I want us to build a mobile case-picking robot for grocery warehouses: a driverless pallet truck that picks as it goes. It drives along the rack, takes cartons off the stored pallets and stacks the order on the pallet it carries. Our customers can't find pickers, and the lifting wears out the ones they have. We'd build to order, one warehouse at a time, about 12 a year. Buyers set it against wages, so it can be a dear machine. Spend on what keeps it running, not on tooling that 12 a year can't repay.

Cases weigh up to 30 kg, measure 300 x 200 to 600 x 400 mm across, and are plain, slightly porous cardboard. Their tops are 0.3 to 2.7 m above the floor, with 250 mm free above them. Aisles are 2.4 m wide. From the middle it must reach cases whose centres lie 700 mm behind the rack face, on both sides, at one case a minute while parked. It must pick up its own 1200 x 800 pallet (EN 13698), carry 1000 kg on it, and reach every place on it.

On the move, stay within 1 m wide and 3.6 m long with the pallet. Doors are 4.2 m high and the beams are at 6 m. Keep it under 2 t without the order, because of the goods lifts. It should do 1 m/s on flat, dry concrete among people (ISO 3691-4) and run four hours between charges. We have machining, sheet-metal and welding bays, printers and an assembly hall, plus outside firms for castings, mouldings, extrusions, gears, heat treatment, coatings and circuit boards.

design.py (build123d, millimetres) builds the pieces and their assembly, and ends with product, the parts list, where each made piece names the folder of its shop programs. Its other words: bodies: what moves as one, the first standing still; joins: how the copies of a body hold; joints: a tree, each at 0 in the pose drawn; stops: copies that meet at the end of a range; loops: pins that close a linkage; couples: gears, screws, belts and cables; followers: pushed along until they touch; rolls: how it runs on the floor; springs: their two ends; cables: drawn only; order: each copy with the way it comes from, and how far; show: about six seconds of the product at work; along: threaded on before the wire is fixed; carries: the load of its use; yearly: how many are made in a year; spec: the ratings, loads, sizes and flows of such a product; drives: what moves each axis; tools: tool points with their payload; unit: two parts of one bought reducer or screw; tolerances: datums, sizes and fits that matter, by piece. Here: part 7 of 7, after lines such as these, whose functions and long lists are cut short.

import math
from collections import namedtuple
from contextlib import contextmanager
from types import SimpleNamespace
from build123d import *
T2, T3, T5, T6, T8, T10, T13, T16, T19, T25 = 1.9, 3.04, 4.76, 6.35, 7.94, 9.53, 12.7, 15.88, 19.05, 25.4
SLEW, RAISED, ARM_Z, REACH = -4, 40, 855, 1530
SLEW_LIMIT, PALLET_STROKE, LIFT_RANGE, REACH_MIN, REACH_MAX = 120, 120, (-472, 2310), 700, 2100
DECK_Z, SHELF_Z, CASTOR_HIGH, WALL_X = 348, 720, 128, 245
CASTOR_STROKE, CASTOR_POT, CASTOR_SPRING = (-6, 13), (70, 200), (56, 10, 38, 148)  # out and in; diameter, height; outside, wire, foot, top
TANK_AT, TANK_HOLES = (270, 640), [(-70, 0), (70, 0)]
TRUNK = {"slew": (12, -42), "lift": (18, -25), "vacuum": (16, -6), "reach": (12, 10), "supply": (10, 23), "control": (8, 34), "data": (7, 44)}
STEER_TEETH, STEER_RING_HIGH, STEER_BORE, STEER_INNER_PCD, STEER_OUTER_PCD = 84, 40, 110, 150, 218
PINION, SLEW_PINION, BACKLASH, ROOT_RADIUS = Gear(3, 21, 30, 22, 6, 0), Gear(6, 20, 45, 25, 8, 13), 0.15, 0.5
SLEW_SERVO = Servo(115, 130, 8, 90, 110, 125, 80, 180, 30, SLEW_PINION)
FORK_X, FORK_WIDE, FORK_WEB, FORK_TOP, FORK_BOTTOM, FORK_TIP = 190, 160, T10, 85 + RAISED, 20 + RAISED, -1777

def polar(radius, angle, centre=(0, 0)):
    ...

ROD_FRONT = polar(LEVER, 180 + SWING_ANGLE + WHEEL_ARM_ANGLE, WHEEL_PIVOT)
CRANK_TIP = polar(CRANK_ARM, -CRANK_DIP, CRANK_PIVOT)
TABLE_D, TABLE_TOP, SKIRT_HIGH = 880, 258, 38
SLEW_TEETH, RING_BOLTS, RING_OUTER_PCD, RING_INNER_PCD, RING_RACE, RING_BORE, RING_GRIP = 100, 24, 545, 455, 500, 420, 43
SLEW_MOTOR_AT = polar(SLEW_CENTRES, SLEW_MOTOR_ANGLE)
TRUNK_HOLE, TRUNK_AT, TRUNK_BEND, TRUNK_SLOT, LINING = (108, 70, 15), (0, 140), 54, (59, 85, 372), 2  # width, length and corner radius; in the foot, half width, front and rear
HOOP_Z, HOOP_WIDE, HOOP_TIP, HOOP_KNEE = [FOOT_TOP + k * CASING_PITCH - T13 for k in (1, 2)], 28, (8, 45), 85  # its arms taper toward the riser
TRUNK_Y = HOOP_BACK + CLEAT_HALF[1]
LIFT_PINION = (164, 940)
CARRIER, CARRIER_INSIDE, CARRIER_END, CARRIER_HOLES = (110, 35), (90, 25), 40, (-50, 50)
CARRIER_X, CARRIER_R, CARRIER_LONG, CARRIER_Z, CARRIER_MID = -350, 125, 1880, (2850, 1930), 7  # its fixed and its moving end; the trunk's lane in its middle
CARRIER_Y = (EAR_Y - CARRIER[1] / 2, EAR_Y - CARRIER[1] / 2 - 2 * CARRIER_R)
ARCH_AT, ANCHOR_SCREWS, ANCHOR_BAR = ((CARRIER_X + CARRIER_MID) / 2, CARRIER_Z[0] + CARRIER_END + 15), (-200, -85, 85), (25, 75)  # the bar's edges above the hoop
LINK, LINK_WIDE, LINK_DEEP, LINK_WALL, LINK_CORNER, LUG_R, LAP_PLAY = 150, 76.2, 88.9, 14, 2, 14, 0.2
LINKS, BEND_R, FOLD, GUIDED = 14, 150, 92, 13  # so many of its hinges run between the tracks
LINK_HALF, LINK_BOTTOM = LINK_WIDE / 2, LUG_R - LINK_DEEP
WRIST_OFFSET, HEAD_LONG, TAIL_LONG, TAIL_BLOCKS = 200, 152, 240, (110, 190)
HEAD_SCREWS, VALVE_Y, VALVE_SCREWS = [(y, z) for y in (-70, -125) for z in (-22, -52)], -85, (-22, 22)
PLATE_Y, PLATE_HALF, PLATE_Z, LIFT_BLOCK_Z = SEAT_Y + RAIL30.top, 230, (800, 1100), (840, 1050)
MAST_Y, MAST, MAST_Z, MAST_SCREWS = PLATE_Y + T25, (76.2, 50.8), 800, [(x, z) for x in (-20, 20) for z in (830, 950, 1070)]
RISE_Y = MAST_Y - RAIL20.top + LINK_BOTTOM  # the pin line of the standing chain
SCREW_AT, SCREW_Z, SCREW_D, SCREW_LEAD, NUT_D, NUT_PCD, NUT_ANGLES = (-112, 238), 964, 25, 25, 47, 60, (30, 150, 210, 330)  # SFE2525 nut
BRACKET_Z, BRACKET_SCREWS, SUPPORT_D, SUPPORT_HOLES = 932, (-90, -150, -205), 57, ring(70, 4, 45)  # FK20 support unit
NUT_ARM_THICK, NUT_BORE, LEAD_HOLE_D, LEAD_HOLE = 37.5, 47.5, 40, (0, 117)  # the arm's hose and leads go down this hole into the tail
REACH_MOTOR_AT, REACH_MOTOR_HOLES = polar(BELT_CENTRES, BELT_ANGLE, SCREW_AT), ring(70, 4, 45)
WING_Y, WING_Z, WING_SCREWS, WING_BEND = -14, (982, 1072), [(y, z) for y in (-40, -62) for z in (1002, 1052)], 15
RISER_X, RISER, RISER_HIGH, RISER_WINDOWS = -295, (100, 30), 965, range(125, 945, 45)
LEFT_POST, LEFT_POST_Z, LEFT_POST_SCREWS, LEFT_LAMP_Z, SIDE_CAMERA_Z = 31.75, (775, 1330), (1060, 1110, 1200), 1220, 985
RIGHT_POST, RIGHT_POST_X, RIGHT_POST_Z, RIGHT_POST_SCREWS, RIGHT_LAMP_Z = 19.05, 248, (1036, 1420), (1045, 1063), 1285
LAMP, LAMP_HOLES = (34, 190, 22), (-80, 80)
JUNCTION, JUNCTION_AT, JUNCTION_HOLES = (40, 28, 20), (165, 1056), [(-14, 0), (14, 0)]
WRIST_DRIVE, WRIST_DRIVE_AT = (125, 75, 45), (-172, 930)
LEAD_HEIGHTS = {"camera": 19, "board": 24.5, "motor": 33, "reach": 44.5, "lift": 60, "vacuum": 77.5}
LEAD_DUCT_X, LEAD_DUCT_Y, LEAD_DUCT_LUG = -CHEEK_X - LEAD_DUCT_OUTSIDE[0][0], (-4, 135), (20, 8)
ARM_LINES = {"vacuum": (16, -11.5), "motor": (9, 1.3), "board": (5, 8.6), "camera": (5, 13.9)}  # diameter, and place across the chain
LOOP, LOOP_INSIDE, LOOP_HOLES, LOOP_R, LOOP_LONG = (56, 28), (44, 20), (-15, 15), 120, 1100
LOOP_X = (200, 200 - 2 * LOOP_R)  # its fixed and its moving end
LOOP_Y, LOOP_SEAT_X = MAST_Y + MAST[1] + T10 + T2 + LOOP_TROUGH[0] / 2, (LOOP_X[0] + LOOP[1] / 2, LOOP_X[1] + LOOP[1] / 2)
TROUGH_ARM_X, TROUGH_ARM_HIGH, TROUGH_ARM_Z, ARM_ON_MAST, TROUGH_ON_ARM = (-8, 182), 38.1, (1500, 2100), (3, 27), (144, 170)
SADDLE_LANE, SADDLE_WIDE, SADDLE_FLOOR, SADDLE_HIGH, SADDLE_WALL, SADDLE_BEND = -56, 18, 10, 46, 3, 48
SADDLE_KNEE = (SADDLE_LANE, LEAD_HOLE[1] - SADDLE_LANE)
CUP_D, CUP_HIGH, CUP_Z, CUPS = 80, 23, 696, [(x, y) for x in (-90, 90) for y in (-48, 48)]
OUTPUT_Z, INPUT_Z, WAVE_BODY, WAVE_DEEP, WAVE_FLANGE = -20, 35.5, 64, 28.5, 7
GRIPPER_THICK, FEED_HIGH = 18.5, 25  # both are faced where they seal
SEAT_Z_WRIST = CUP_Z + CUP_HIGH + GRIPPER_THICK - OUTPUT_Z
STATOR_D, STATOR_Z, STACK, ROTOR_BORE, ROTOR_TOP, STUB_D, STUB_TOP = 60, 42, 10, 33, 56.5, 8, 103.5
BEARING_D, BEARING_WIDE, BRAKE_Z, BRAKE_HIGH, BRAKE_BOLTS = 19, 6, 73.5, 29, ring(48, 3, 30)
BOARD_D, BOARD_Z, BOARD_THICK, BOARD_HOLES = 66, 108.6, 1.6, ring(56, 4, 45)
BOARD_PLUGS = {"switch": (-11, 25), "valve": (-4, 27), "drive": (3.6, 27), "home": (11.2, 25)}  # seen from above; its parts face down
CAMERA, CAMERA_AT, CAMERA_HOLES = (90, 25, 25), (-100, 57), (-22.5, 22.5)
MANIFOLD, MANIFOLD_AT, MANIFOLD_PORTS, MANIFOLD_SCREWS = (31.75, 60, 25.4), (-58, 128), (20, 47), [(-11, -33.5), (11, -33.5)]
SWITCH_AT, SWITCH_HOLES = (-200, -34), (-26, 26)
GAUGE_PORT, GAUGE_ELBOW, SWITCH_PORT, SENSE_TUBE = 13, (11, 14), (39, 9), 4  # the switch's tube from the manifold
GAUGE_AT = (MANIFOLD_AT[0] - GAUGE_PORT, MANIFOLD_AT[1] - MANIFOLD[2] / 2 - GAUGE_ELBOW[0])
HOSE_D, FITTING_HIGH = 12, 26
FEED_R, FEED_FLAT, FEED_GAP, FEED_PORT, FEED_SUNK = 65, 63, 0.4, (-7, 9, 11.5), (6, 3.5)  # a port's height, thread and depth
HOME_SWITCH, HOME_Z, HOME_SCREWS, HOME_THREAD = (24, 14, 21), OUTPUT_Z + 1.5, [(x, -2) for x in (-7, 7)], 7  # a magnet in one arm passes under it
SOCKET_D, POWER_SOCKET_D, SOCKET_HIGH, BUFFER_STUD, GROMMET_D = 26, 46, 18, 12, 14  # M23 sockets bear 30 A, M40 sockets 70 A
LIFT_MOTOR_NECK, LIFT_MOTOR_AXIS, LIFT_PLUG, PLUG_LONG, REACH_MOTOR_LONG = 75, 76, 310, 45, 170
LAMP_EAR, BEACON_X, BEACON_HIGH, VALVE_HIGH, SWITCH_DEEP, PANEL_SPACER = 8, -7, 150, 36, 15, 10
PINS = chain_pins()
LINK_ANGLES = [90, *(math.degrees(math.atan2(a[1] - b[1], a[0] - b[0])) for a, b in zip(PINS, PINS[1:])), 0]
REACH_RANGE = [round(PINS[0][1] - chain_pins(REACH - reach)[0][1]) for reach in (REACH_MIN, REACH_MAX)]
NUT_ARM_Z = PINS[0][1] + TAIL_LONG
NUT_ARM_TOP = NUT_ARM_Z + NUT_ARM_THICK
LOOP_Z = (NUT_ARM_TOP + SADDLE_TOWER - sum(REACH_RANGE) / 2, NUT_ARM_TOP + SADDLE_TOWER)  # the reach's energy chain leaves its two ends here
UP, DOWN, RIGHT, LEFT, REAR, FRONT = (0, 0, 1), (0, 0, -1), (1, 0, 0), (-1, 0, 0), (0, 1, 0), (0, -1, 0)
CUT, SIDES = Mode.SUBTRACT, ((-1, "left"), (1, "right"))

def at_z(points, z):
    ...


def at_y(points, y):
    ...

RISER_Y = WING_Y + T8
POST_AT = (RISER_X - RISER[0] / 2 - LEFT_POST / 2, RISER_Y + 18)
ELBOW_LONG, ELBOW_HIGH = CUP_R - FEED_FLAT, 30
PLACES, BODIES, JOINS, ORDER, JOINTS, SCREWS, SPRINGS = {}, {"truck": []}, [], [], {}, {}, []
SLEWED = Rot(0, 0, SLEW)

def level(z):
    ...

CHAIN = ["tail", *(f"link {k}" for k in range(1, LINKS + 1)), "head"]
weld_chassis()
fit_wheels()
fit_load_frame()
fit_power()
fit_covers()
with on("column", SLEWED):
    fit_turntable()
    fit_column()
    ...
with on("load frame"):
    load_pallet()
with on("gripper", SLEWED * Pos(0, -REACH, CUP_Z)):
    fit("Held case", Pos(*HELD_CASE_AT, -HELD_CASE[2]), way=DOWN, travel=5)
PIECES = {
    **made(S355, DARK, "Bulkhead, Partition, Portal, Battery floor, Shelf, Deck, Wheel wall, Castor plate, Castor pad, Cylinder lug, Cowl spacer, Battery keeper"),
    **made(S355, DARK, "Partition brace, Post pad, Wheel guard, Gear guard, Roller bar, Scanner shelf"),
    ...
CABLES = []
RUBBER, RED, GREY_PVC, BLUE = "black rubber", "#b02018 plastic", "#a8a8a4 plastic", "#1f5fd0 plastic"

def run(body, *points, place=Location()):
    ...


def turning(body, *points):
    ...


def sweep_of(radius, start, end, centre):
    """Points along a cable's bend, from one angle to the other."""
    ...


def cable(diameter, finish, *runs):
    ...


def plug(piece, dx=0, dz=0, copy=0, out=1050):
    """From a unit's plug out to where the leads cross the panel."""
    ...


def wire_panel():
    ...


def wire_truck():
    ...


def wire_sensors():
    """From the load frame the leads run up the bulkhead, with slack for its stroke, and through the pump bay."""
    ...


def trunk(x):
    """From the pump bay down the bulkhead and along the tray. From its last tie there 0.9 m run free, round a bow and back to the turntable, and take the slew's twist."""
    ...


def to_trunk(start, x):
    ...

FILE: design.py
def in_carrier(x):
    """Down the energy chain from its fixed end, round its bend, and up to its moving end."""
    low = (sum(CARRIER_Z) + math.pi * CARRIER_R - CARRIER_LONG) / 2
    bend = [(x, *polar(CARRIER_R, -angle, (sum(CARRIER_Y) / 2, low))) for angle in range(0, 181, 45)]
    return turning("column", *((x, CARRIER_Y[0], z) for z in (CARRIER_Z[0] + CARRIER_END, CARRIER_Z[0], low + 60)), *bend) + turning("carriage", (x, CARRIER_Y[1], CARRIER_Z[1]))


def out_of_riser(x):
    return RISER_X + 0.6 * (CARRIER_MID - x)


def to_riser(x, window):
    """Up through the hoops, over the anchor's arch, through the energy chain, down the riser, and out through one of its windows."""
    across_trunk, z, bend, top = CARRIER_MID - x, WING_Z[0] + RISER_WINDOWS[window], 54, CARRIER_Z[1] + CARRIER_END + 10
    lane, side, out, over = CARRIER_X + across_trunk, RISER_X + across_trunk, out_of_riser(x), (CARRIER_Y[1] - 9) / 2
    arch = at_y([polar(x - ARCH_AT[0], angle, ARCH_AT) for angle in range(0, 181, 30)], CARRIER_Y[0])
    return (turning("column", (x, TRUNK_Y, 450), (x, TRUNK_Y, HOOP_Z[0]), (x, TRUNK_Y, HOOP_Z[1] - 30), (x, TRUNK_Y, HOOP_Z[1] + 40), (x, TRUNK_Y, HOOP_Z[1] + 80), *arch) + in_carrier(lane)
            + turning("carriage", *((lane + (side - lane) * angle / 180, *polar(over, angle, (9 + over, top))) for angle in range(0, 181, 45)), (side, 9, top - 40), (side, 9, top - 100), (side, 9, z + 300), (side, 9, z + 260), (out, 30, z + 150),
                      *((out, *polar(bend, -angle, (RISER_Y, z + bend))) for angle in (0, 45, 90))))


def to_duct(x, window):
    """The same, and on round toward the duct."""
    turn = sweep_of(TRUNK_BEND, 180, 270, (out_of_riser(x) + TRUNK_BEND, WING_Y))
    return to_riser(x, window) + turning("carriage", *at_z(turn, WING_Z[0] + RISER_WINDOWS[window]))


def through_duct(line):
    """From the carriage's front to its back."""
    turn = sweep_of(TRUNK_BEND, 270, 360, (LEAD_DUCT_X - TRUNK_BEND, WING_Y))
    return turning("carriage", *at_z([*turn, (LEAD_DUCT_X, LEAD_DUCT_Y[0]), (LEAD_DUCT_X, LEAD_DUCT_Y[1]), (LEAD_DUCT_X, LEAD_DUCT_Y[1] + 10)], PLATE_Z[1] + LEAD_HEIGHTS[line]))


def round_mast(line, y):
    return turning("carriage", *at_z([(LEAD_DUCT_X, MAST_Y), *sweep_of(TRUNK_BEND, 180, 90, (LEAD_DUCT_X + TRUNK_BEND, y - TRUNK_BEND))], PLATE_Z[1] + LEAD_HEIGHTS[line]))


def in_loop(y):
    """Up the reach's energy chain from its fixed end, over its bend, and down to its moving end."""
    top = (sum(LOOP_Z) + LOOP_LONG - math.pi * LOOP_R) / 2
    bend = at_y([(LOOP_X[0], top - 30), *sweep_of(LOOP_R, 0, 180, (sum(LOOP_X) / 2, top)), (LOOP_X[1], top - 30)], y)
    fixed, moving = ([(x, y, z - CARRIER_END), (x, y, z)] for x, z in zip(LOOP_X, LOOP_Z))
    return turning("carriage", *fixed) + turning("tail", *bend, *moving[::-1])


def in_saddle(place):
    """Down the tower, along the channel and down through the nut arm; the hose lies on top."""
    beside = place - ARM_LINES["vacuum"][1]
    front, drop, high = LOOP_Y + ARM_LINES["vacuum"][1] - SADDLE_BEND, SADDLE_BEND + ARM_LINES["vacuum"][1], SADDLE_HIGH - ARM_LINES["vacuum"][0] / 2
    down = zip((SADDLE_LANE + 7, SADDLE_LANE + 1, SADDLE_LANE, SADDLE_LANE), sweep_of(SADDLE_BEND + beside, 0, -90, (front, high + SADDLE_BEND)))
    knee = sweep_of(SADDLE_BEND, 180, 225, (SADDLE_LANE + SADDLE_BEND, SADDLE_KNEE[1] + SADDLE_BEND * math.tan(math.pi / 8)))
    over = [*sweep_of(SADDLE_BEND - beside, 90, 180, (drop, high - SADDLE_BEND)), (place, -20), (place, -NUT_ARM_THICK)]
    return run("tail", *((x, *at) for x, at in down), *at_z(knee, high - beside), *((*polar(out, 135, LEAD_HOLE), z) for out, z in over), place=SLEWED * level(NUT_ARM_TOP))


def in_chain(line, x, z, twist):
    """Round the mast, through the reach's energy chain and the saddle, with half a twist down the tail, and along inside the links."""
    place, bend = ARM_LINES[line][1], TRUNK_BEND
    y, low = LOOP_Y + place, PLATE_Z[1] + LEAD_HEIGHTS[line]
    climb = [*sweep_of(bend, 270, 330, (LEAD_DUCT_X + bend, low + bend))[1:], *sweep_of(bend, 330, 360, (LOOP_X[0] - bend, TROUGH_ARM_Z[0] + 40)), (LOOP_X[0], TROUGH_ARM_Z[0] + 80)]
    stations = through_duct(line) + round_mast(line, y) + turning("carriage", *at_y(climb, y)) + in_loop(y) + in_saddle(place)
    stations += turning("tail", (*twist, NUT_ARM_Z - 100), (x, RISE_Y - z, NUT_ARM_Z - 200))
    for body, at, angle in zip(CHAIN[1:-1], PINS, LINK_ANGLES[1:]):
        stations += run(body, (x, -30, z), (x, 30 - LINK, z), place=SLEWED * Pos(0, *at) * Rot(angle, 0, 0))
    return stations

def wire_robot():
    top = TABLE_TOP + SLEW_SERVO.gear_long + SLEW_SERVO.long + SOCKET_HIGH
    size, x = TRUNK["slew"]
    cable(size, RUBBER, to_trunk(plug("Servo drive", copy=2, out=1110), x), turning("column", (x - 12, TRUNK_Y, 375), (-130, 374, 470), (-215, 358, 555), (-260, 338, top + 25), (-288, 295, top + 65),
                                                                                     (-302, 225, top + 75), (*SLEW_MOTOR_AT, top + 35), (*SLEW_MOTOR_AT, top)))
    for x in CARRIER_HOLES:
        cable(CARRIER[0] / 2 - CARRIER_INSIDE[0] / 2, "black plastic", in_carrier(CARRIER_X + x)[1:])
    for side in (-1, 1):
        cable((LOOP[0] - LOOP_INSIDE[0]) / 2, "black plastic", in_loop(LOOP_Y + side * (LOOP[0] + LOOP_INSIDE[0]) / 4)[1:-1])
    socket = (LIFT_PINION[0] - PLUG_LONG, MAST_Y + LIFT_MOTOR_AXIS, LIFT_PINION[1] + LIFT_PLUG)
    rise = [*sweep_of(TRUNK_BEND, 270, 330, (LEAD_DUCT_X + TRUNK_BEND, PLATE_Z[1] + LEAD_HEIGHTS["lift"] + TRUNK_BEND))[1:], *sweep_of(TRUNK_BEND, 150, 90, (socket[0] - 15, socket[2] - TRUNK_BEND))]
    size, x = TRUNK["lift"]
    cable(size, RUBBER, to_trunk(plug("Servo drive", out=1125), x), to_duct(x, 2), through_duct("lift"), round_mast("lift", socket[1]),
          turning("carriage", *at_y(rise, socket[1]), socket))
    top = BRACKET_Z + T16 + REACH_MOTOR_LONG + SOCKET_HIGH
    size, x = TRUNK["reach"]
    cable(size, RUBBER, to_trunk(plug("Servo drive", copy=1, out=1140), x), to_duct(x, 1), through_duct("reach"),
          turning("carriage", (-82, 176, 1145), (-115, 192, 1148), (-152, 200, 1164), (-176, 222, top + 42), (-187, 256, top + 58), (-190, 281, top + 45), (*REACH_MOTOR_AT, top + 18), (*REACH_MOTOR_AT, top)))
    (x, z), face = WRIST_DRIVE_AT, WING_Y - WRIST_DRIVE[2]

    def drive(dx, dz=0):
        return turning("carriage", (x + dx, face, z + dz), (x + dx, face - 28, z + dz))

    for line, start, window, dx, dz in (("supply", plug("Fuse block", 18, 0, out=1075), 1, -45, 8), ("control", plug("Safety controller", -34, 9, out=1130), 0, -28, -10), ("data", plug("Vision computer", 40, -15, out=1120), 0, -28, 8)):
        size, at = TRUNK[line]
        out, high = out_of_riser(at), WING_Z[0] + RISER_WINDOWS[window]
        cable(size, RUBBER, to_trunk(start, at), to_riser(at, window), turning("carriage", (out + 4, -42, high - 12), (out + 25, -80, high - 55), (x + dx - 20, -115, 1000), (x + dx - 4, -112, z + dz + 15)), drive(dx, dz)[::-1])
    head, wrist = SLEWED * Pos(0, *PINS[-1]), SLEWED * Pos(0, -REACH, SEAT_Z_WRIST)
    plugs = {name: (x, y + 2, BOARD_Z - BOARD_THICK) for name, (x, y) in BOARD_PLUGS.items()}
    size, at = TRUNK["vacuum"]
    cable(size, RUBBER, run("truck", (0, 70, 150), (-1, 80, 150), (-16, 116, 148), (-52, 132, 140), (-95, 112, 118), (-125, 55, 80), place=Pos(*TANK_AT, SHELF_Z + T6)), trunk(at), to_duct(at, 3),
          in_chain("vacuum", -14, -38, (-6, 105)), run("head", (-9, 5, -47), (-3, VALVE_Y + 48, -50), (0, VALVE_Y + 14, -36), (0, VALVE_Y, -2), (0, VALVE_Y, LUG_R - 6), place=head))
    for line, at, dx, end in (("motor", (3, -46, (-3, 120)), 15, run("head", (3, 60, 57), (0, 40, 59), (0, 26, 59), (0, 25.5, STATOR_Z + STACK + 4.5), place=wrist)),
                              ("board", (14, -30, (9, 122)), 30, run("head", (2, 62, 72), (2, 46, 77), (3, 34, 86), (3.6, 31.3, 98), plugs["drive"], place=wrist)),
                              ("camera", (14, -38, (5, 130)), 45, run("head", (20, 50, 75), (26, 42, 112), (48, 10, 122), (62, -85, 75), (60, -112, CAMERA_AT[1]), (CAMERA[0] / 2, -112, CAMERA_AT[1]), place=wrist))):
        size, high = ARM_LINES[line][0], PLATE_Z[1] + LEAD_HEIGHTS[line]
        cable(size, GREY_PVC, drive(dx, 8), turning("carriage", (x + dx - 4, -112, z + 32), (x + dx / 2 - 22, -100, 1040), (x + dx / 2 - 12, -78, high - 28), (-146, -69, high - 4)), in_chain(line, *at),
              run("head", (22 - size, -80, at[1]), place=head), end)
    cable(3, RUBBER, run("head", (-24, VALVE_Y, LUG_R + VALVE_HIGH - 12), (-36, VALVE_Y - 8, LUG_R + VALVE_HIGH - 12), (-20, 12 - HEAD_LONG, LUG_R + 16), place=head),
          run("head", (-3, 46, 124), (-2, 46, 108), (-2, 42, 100), (-3, 33, 101), plugs["valve"], place=wrist))
    cable(3, RUBBER, run("head", (-LINK_HALF - T6 - 8, SWITCH_AT[0], SWITCH_AT[1] + 22), (-LINK_HALF - T6 - 8, SWITCH_AT[0] + 10, 18), (-30, -HEAD_LONG - 8, 26), place=head),
          run("head", (-8, 46, 124), (-6, 46, 108), (-6, 42, 100), (-7, 32, 101), plugs["switch"], place=wrist))
    cable(3, RUBBER, run("head", (-4, 27.7, BRAKE_Z + 14), (-4, 38, BRAKE_Z + 13), (-3, 49, BRAKE_Z + 3), (0, 54, BRAKE_Z - 6), (3, 62, 58), place=wrist))  # the brake's pair, out of the motor's cable
    top = (0, FEED_FLAT + HOME_SWITCH[1] / 2, HOME_Z + HOME_SWITCH[2])
    cable(3, RUBBER, run("head", top, (3, 69, 10), (14, 62, 15), (27, 48, 16), (30, 41, 28), (29, 42, 60), (15, 45, 86), (6, 42, 98), (6, 33, 99), (9.5, 28.5, 102), plugs["home"], place=wrist))
    port = wrist * Pos(-LINK_HALF - T6 - SWITCH_DEEP / 2, SWITCH_AT[0] + WRIST_OFFSET - SWITCH_PORT[0], SWITCH_AT[1] + SWITCH_PORT[1] + ARM_Z - SEAT_Z_WRIST)
    cable(SENSE_TUBE, BLUE, run("head", (6 - GAUGE_ELBOW[1], *GAUGE_AT), (-6 - GAUGE_ELBOW[1], *GAUGE_AT), (-38, -70, 99), place=wrist),
          run("head", (2, -24, 10), (0, -8, 0.5), (0, 0, 0), (0, 8, 0), place=port))
    cable(HOSE_D, BLUE, run("head", (0, VALVE_Y - 42, LUG_R + VALVE_HIGH - 12), (0, VALVE_Y - 60, LUG_R + VALVE_HIGH - 12), place=head),
          run("head", (0, MANIFOLD_AT[0] + FITTING_HIGH + 10, MANIFOLD_AT[1]), (0, MANIFOLD_AT[0] + 3, MANIFOLD_AT[1]), place=wrist))
    for cup_x, cup_y in CUPS:
        side, port, spout = math.copysign(1, cup_x), MANIFOLD_AT[0] - MANIFOLD_PORTS[cup_y < 0], FEED_PORT[0] + ELBOW_HIGH
        cable(HOSE_D, BLUE, run("head", (side * (MANIFOLD[0] / 2 + 3), port, MANIFOLD_AT[1]), *((side * (MANIFOLD[0] / 2 + FITTING_HIGH + out), port, MANIFOLD_AT[1]) for out in (-3, 8)),
                                (side * 88, (port + cup_y) / 2, 100),
                                (cup_x, cup_y, spout + 15), (cup_x, cup_y, spout), (cup_x, cup_y, spout - 22), place=wrist))
    post_x, front = POST_AT[0], POST_AT[1] - LEFT_POST / 2
    coil = [(-262 + 42 * math.cos(k * math.pi / 2), -100 + 3 * k, 925 + 34 * math.sin(k * math.pi / 2)) for k in range(1, 10)]
    cable(6, GREY_PVC, drive(-45, -10), turning("carriage", *coil, (post_x + 25, front - 25, 905), (post_x, front - 12, 920), (post_x, front - 12, SIDE_CAMERA_Z - CAMERA[0] / 2)))
    cable(5, RUBBER, drive(-10, 8), turning("carriage", (-290, -50, 1050), (post_x + 35, front - 12, 1140), (post_x + LAMP[0] / 2, front - 10, 1160)))
    cable(5, RUBBER, drive(-10, -10), turning("carriage", (-280, -60, 1060), (post_x + 40, front - 20, 1330), (post_x + BEACON_X, front - 30, 1355), (post_x + BEACON_X, POST_AT[1] - 22, 1355)))
    inlet, outlet = ([(JUNCTION_AT[0] + dx, WING_Y - JUNCTION[2] / 2, JUNCTION_AT[1] + JUNCTION[1] / 2 + dz) for dz in (0, 25)] for dx in (-6, 6))
    cable(5, RUBBER, drive(5, -10), turning("carriage", (-215, -45, 1130), (-200, -18, 1260), (-40, -20, 1240), (110, -18, 1215), (155, -22, 1145), *inlet[::-1]))
    cable(5, RUBBER, turning("carriage", *outlet, (195, -20, 1150), (205, -18, 1215), (RIGHT_POST_X - LAMP[0] / 2, RISER_Y - 10, 1225)))


wire_panel()
wire_truck()
wire_sensors()
wire_robot()

GEAR_MM = math.pi * PINION.module * PINION.teeth  # the carriage climbs so far in a turn of its pinion


def at_wrist(x, y, z):
    return [round(value, 2) for value in (SLEWED * Pos(x, y - REACH, SEAT_Z_WRIST + z)).position]


product = {
    "name": "Mobile case-picking robot",
    "yearly": 12,
    "pieces": PIECES,
    "bodies": BODIES,
    "joins": JOINS,
    "joints": list(JOINTS.values()),
    "stops": [{"joint": "lift", "at": LIFT_RANGE[0], "between": ["Carriage plate-1", "End buffer-3"]}, {"joint": "lift", "at": LIFT_RANGE[1], "between": ["Carriage plate-1", "End buffer-5"]},
              {"joint": "reach", "at": REACH_RANGE[0], "between": ["Saddle-1", "Buffer-2"]}, {"joint": "reach", "at": REACH_RANGE[1], "between": ["Nut arm-1", "Buffer-1"]},
              *({"joint": "pallet lift", "at": end, "between": ["Lift cylinder rod-1", "Lift cylinder-1"]} for end in JOINTS["pallet lift"]["range"]),
              *({"joint": f"{hand} castor plunger", "at": end, "between": [f"Castor plunger-{k}", f"Castor top-{k}"]} for k, (side, hand) in enumerate(SIDES, 1) for end in CASTOR_STROKE)],
    "springs": SPRINGS,
    "loops": [loop for side, hand in SIDES for loop in (
        {"between": [f"{hand} pull rod", f"{hand} wheel arm"], "at": [side * FORK_X, *ROD_FRONT], "axis": RIGHT},
        {"between": ["truck", f"{hand} crank"], "type": "slot", "along": REAR, "at": [side * FORK_X, *CRANK_TIP], "axis": RIGHT})],
    "couples": [{"follows": "steering pinion", "drive": "steer", "ratio": -STEER_TEETH / PINION.teeth, "between": ["Pinion-1", "Steering ring gear-1"]},
                {"follows": "slew pinion", "drive": "slew", "ratio": SLEW_TEETH / SLEW_PINION.teeth, "between": ["Slew pinion-1", "Slewing ring gear-1"]},
                {"follows": "lift pinion", "drive": "lift", "ratio": 360 / GEAR_MM, "between": ["Pinion-2", "Rack-1"]},
                {"follows": "ball screw", "drive": "reach", "ratio": 360 / SCREW_LEAD, "between": ["Ball screw-1", "Ball nut-1"], "unit": True},
                {"follows": "reach motor", "drive": "ball screw", "between": ["Motor pulley-1", "Screw pulley-1"], "belt": "Belt-1"},
                {"follows": "wrist rotor", "drive": "wrist", "ratio": -100, "between": ["Reducer input-1", "Reducer output-1"], "unit": True}],
    "followers": [{"joint": f"fold {k}", "between": [f"Track roller-{2 * k + 3}", "Outer track-1"], "toward": -1} for k in range(GUIDED)],
    "drives": [{"joint": "drive", "by": ["Hub motor-1", "Hub motor output-1"], "rated": 175, "peak": 450, "speed": 550, "brake": True},
               {"joint": "steer", "by": ["Steering motor-1", "Steering motor shaft-1"], "rated": 400, "peak": 800, "speed": 45, "brake": True},
               {"joint": "pallet lift", "by": ["Lift cylinder-1", "Lift cylinder rod-1"], "rated": 30000, "peak": 37000, "speed": 40, "brake": True},
               {"joint": "slew", "by": ["Slew motor-1", "Slew motor shaft-1"], "rated": 700, "peak": 1400, "speed": 45, "brake": True},
               {"joint": "lift", "by": ["Lift motor-1", "Lift motor shaft-1"], "rated": 2700, "peak": 6000, "speed": 495, "brake": True},
               {"joint": "reach", "by": ["Reach motor-1", "Reach motor shaft-1"], "rated": 1290, "peak": 3800, "speed": 415, "brake": True},  # the arm runs out level: weight and friction ask about 560 N
               {"joint": "wrist", "by": ["Stator-1", "Rotor-1"], "rated": 24, "peak": 54, "speed": 90, "brake": True}],
    "tools": [{"on": "Gripper plate-1", "at": [*polar(REACH, SLEW - 90), CUP_Z], "payload_kg": 30}],
    "rolls": {"along": FRONT, "driven_by": "drive",
              "wheels": [["drive", "Drive wheel-1"], *([f"{hand} castor wheel", f"Castor wheel-{k + 1}"] for k, (side, hand) in enumerate(SIDES)),
                         *([body, names[0]] for body, names in BODIES.items() if body.endswith("load roller"))]},
    "cables": CABLES,
    "carries": [{"on": ["Fork top-1", "Fork top-2"], "newtons": 10000}],
    # Each cheek's tracks and wing are screwed to it and set, their dowel holes are reamed through both, and the four are kept as a set
    "tolerances": {"together": [["Cheek", mate] for mate in ("Outer track", "Inner track", "Left wing", "Right wing")]},
    "order": ORDER,
    "show": [{"move": {"lift": 300, "reach": REACH_RANGE[0]}, "seconds": 1.2},
             {"move": {"slew": 94, "lift": 1500, "wrist": 90}, "seconds": 1.2},
             {"move": {"reach": REACH_RANGE[1]}, "seconds": 1.2},
             {"move": {"reach": REACH_RANGE[0]}, "seconds": 1},
             {"move": {"slew": 0, "lift": 300, "wrist": 0}, "seconds": 1.2},
             {"move": {"reach": 0, "lift": 0, "pallet lift": 60}, "seconds": 1},
             {"move": {"drive": 360, "steer": 10}, "seconds": 0.8}],
    "spec": {"grams": 1500000, "volts": 48,
             "flows": [{"of": "air", "bar": -0.65, "bore": 8, "in": at_wrist(MANIFOLD[0] / 2 + FITTING_HIGH - 5, MANIFOLD_AT[0] - MANIFOLD_PORTS[1], MANIFOLD_AT[1]),
                        "out": at_wrist(0, MANIFOLD_AT[0] + FITTING_HIGH - 5, MANIFOLD_AT[1])},
                       {"of": "air", "bar": -0.65, "bore": 6, "in": at_wrist(*CUPS[0], OUTPUT_Z - GRIPPER_THICK - 10), "out": at_wrist(*CUPS[0], FEED_PORT[0] + ELBOW_HIGH - 5)},
                       {"of": "air", "bar": -0.65, "bore": 2.5, "in": at_wrist(3 - GAUGE_ELBOW[1], *GAUGE_AT), "out": at_wrist(0, MANIFOLD_AT[0] + FITTING_HIGH - 5, MANIFOLD_AT[1])}]},
}
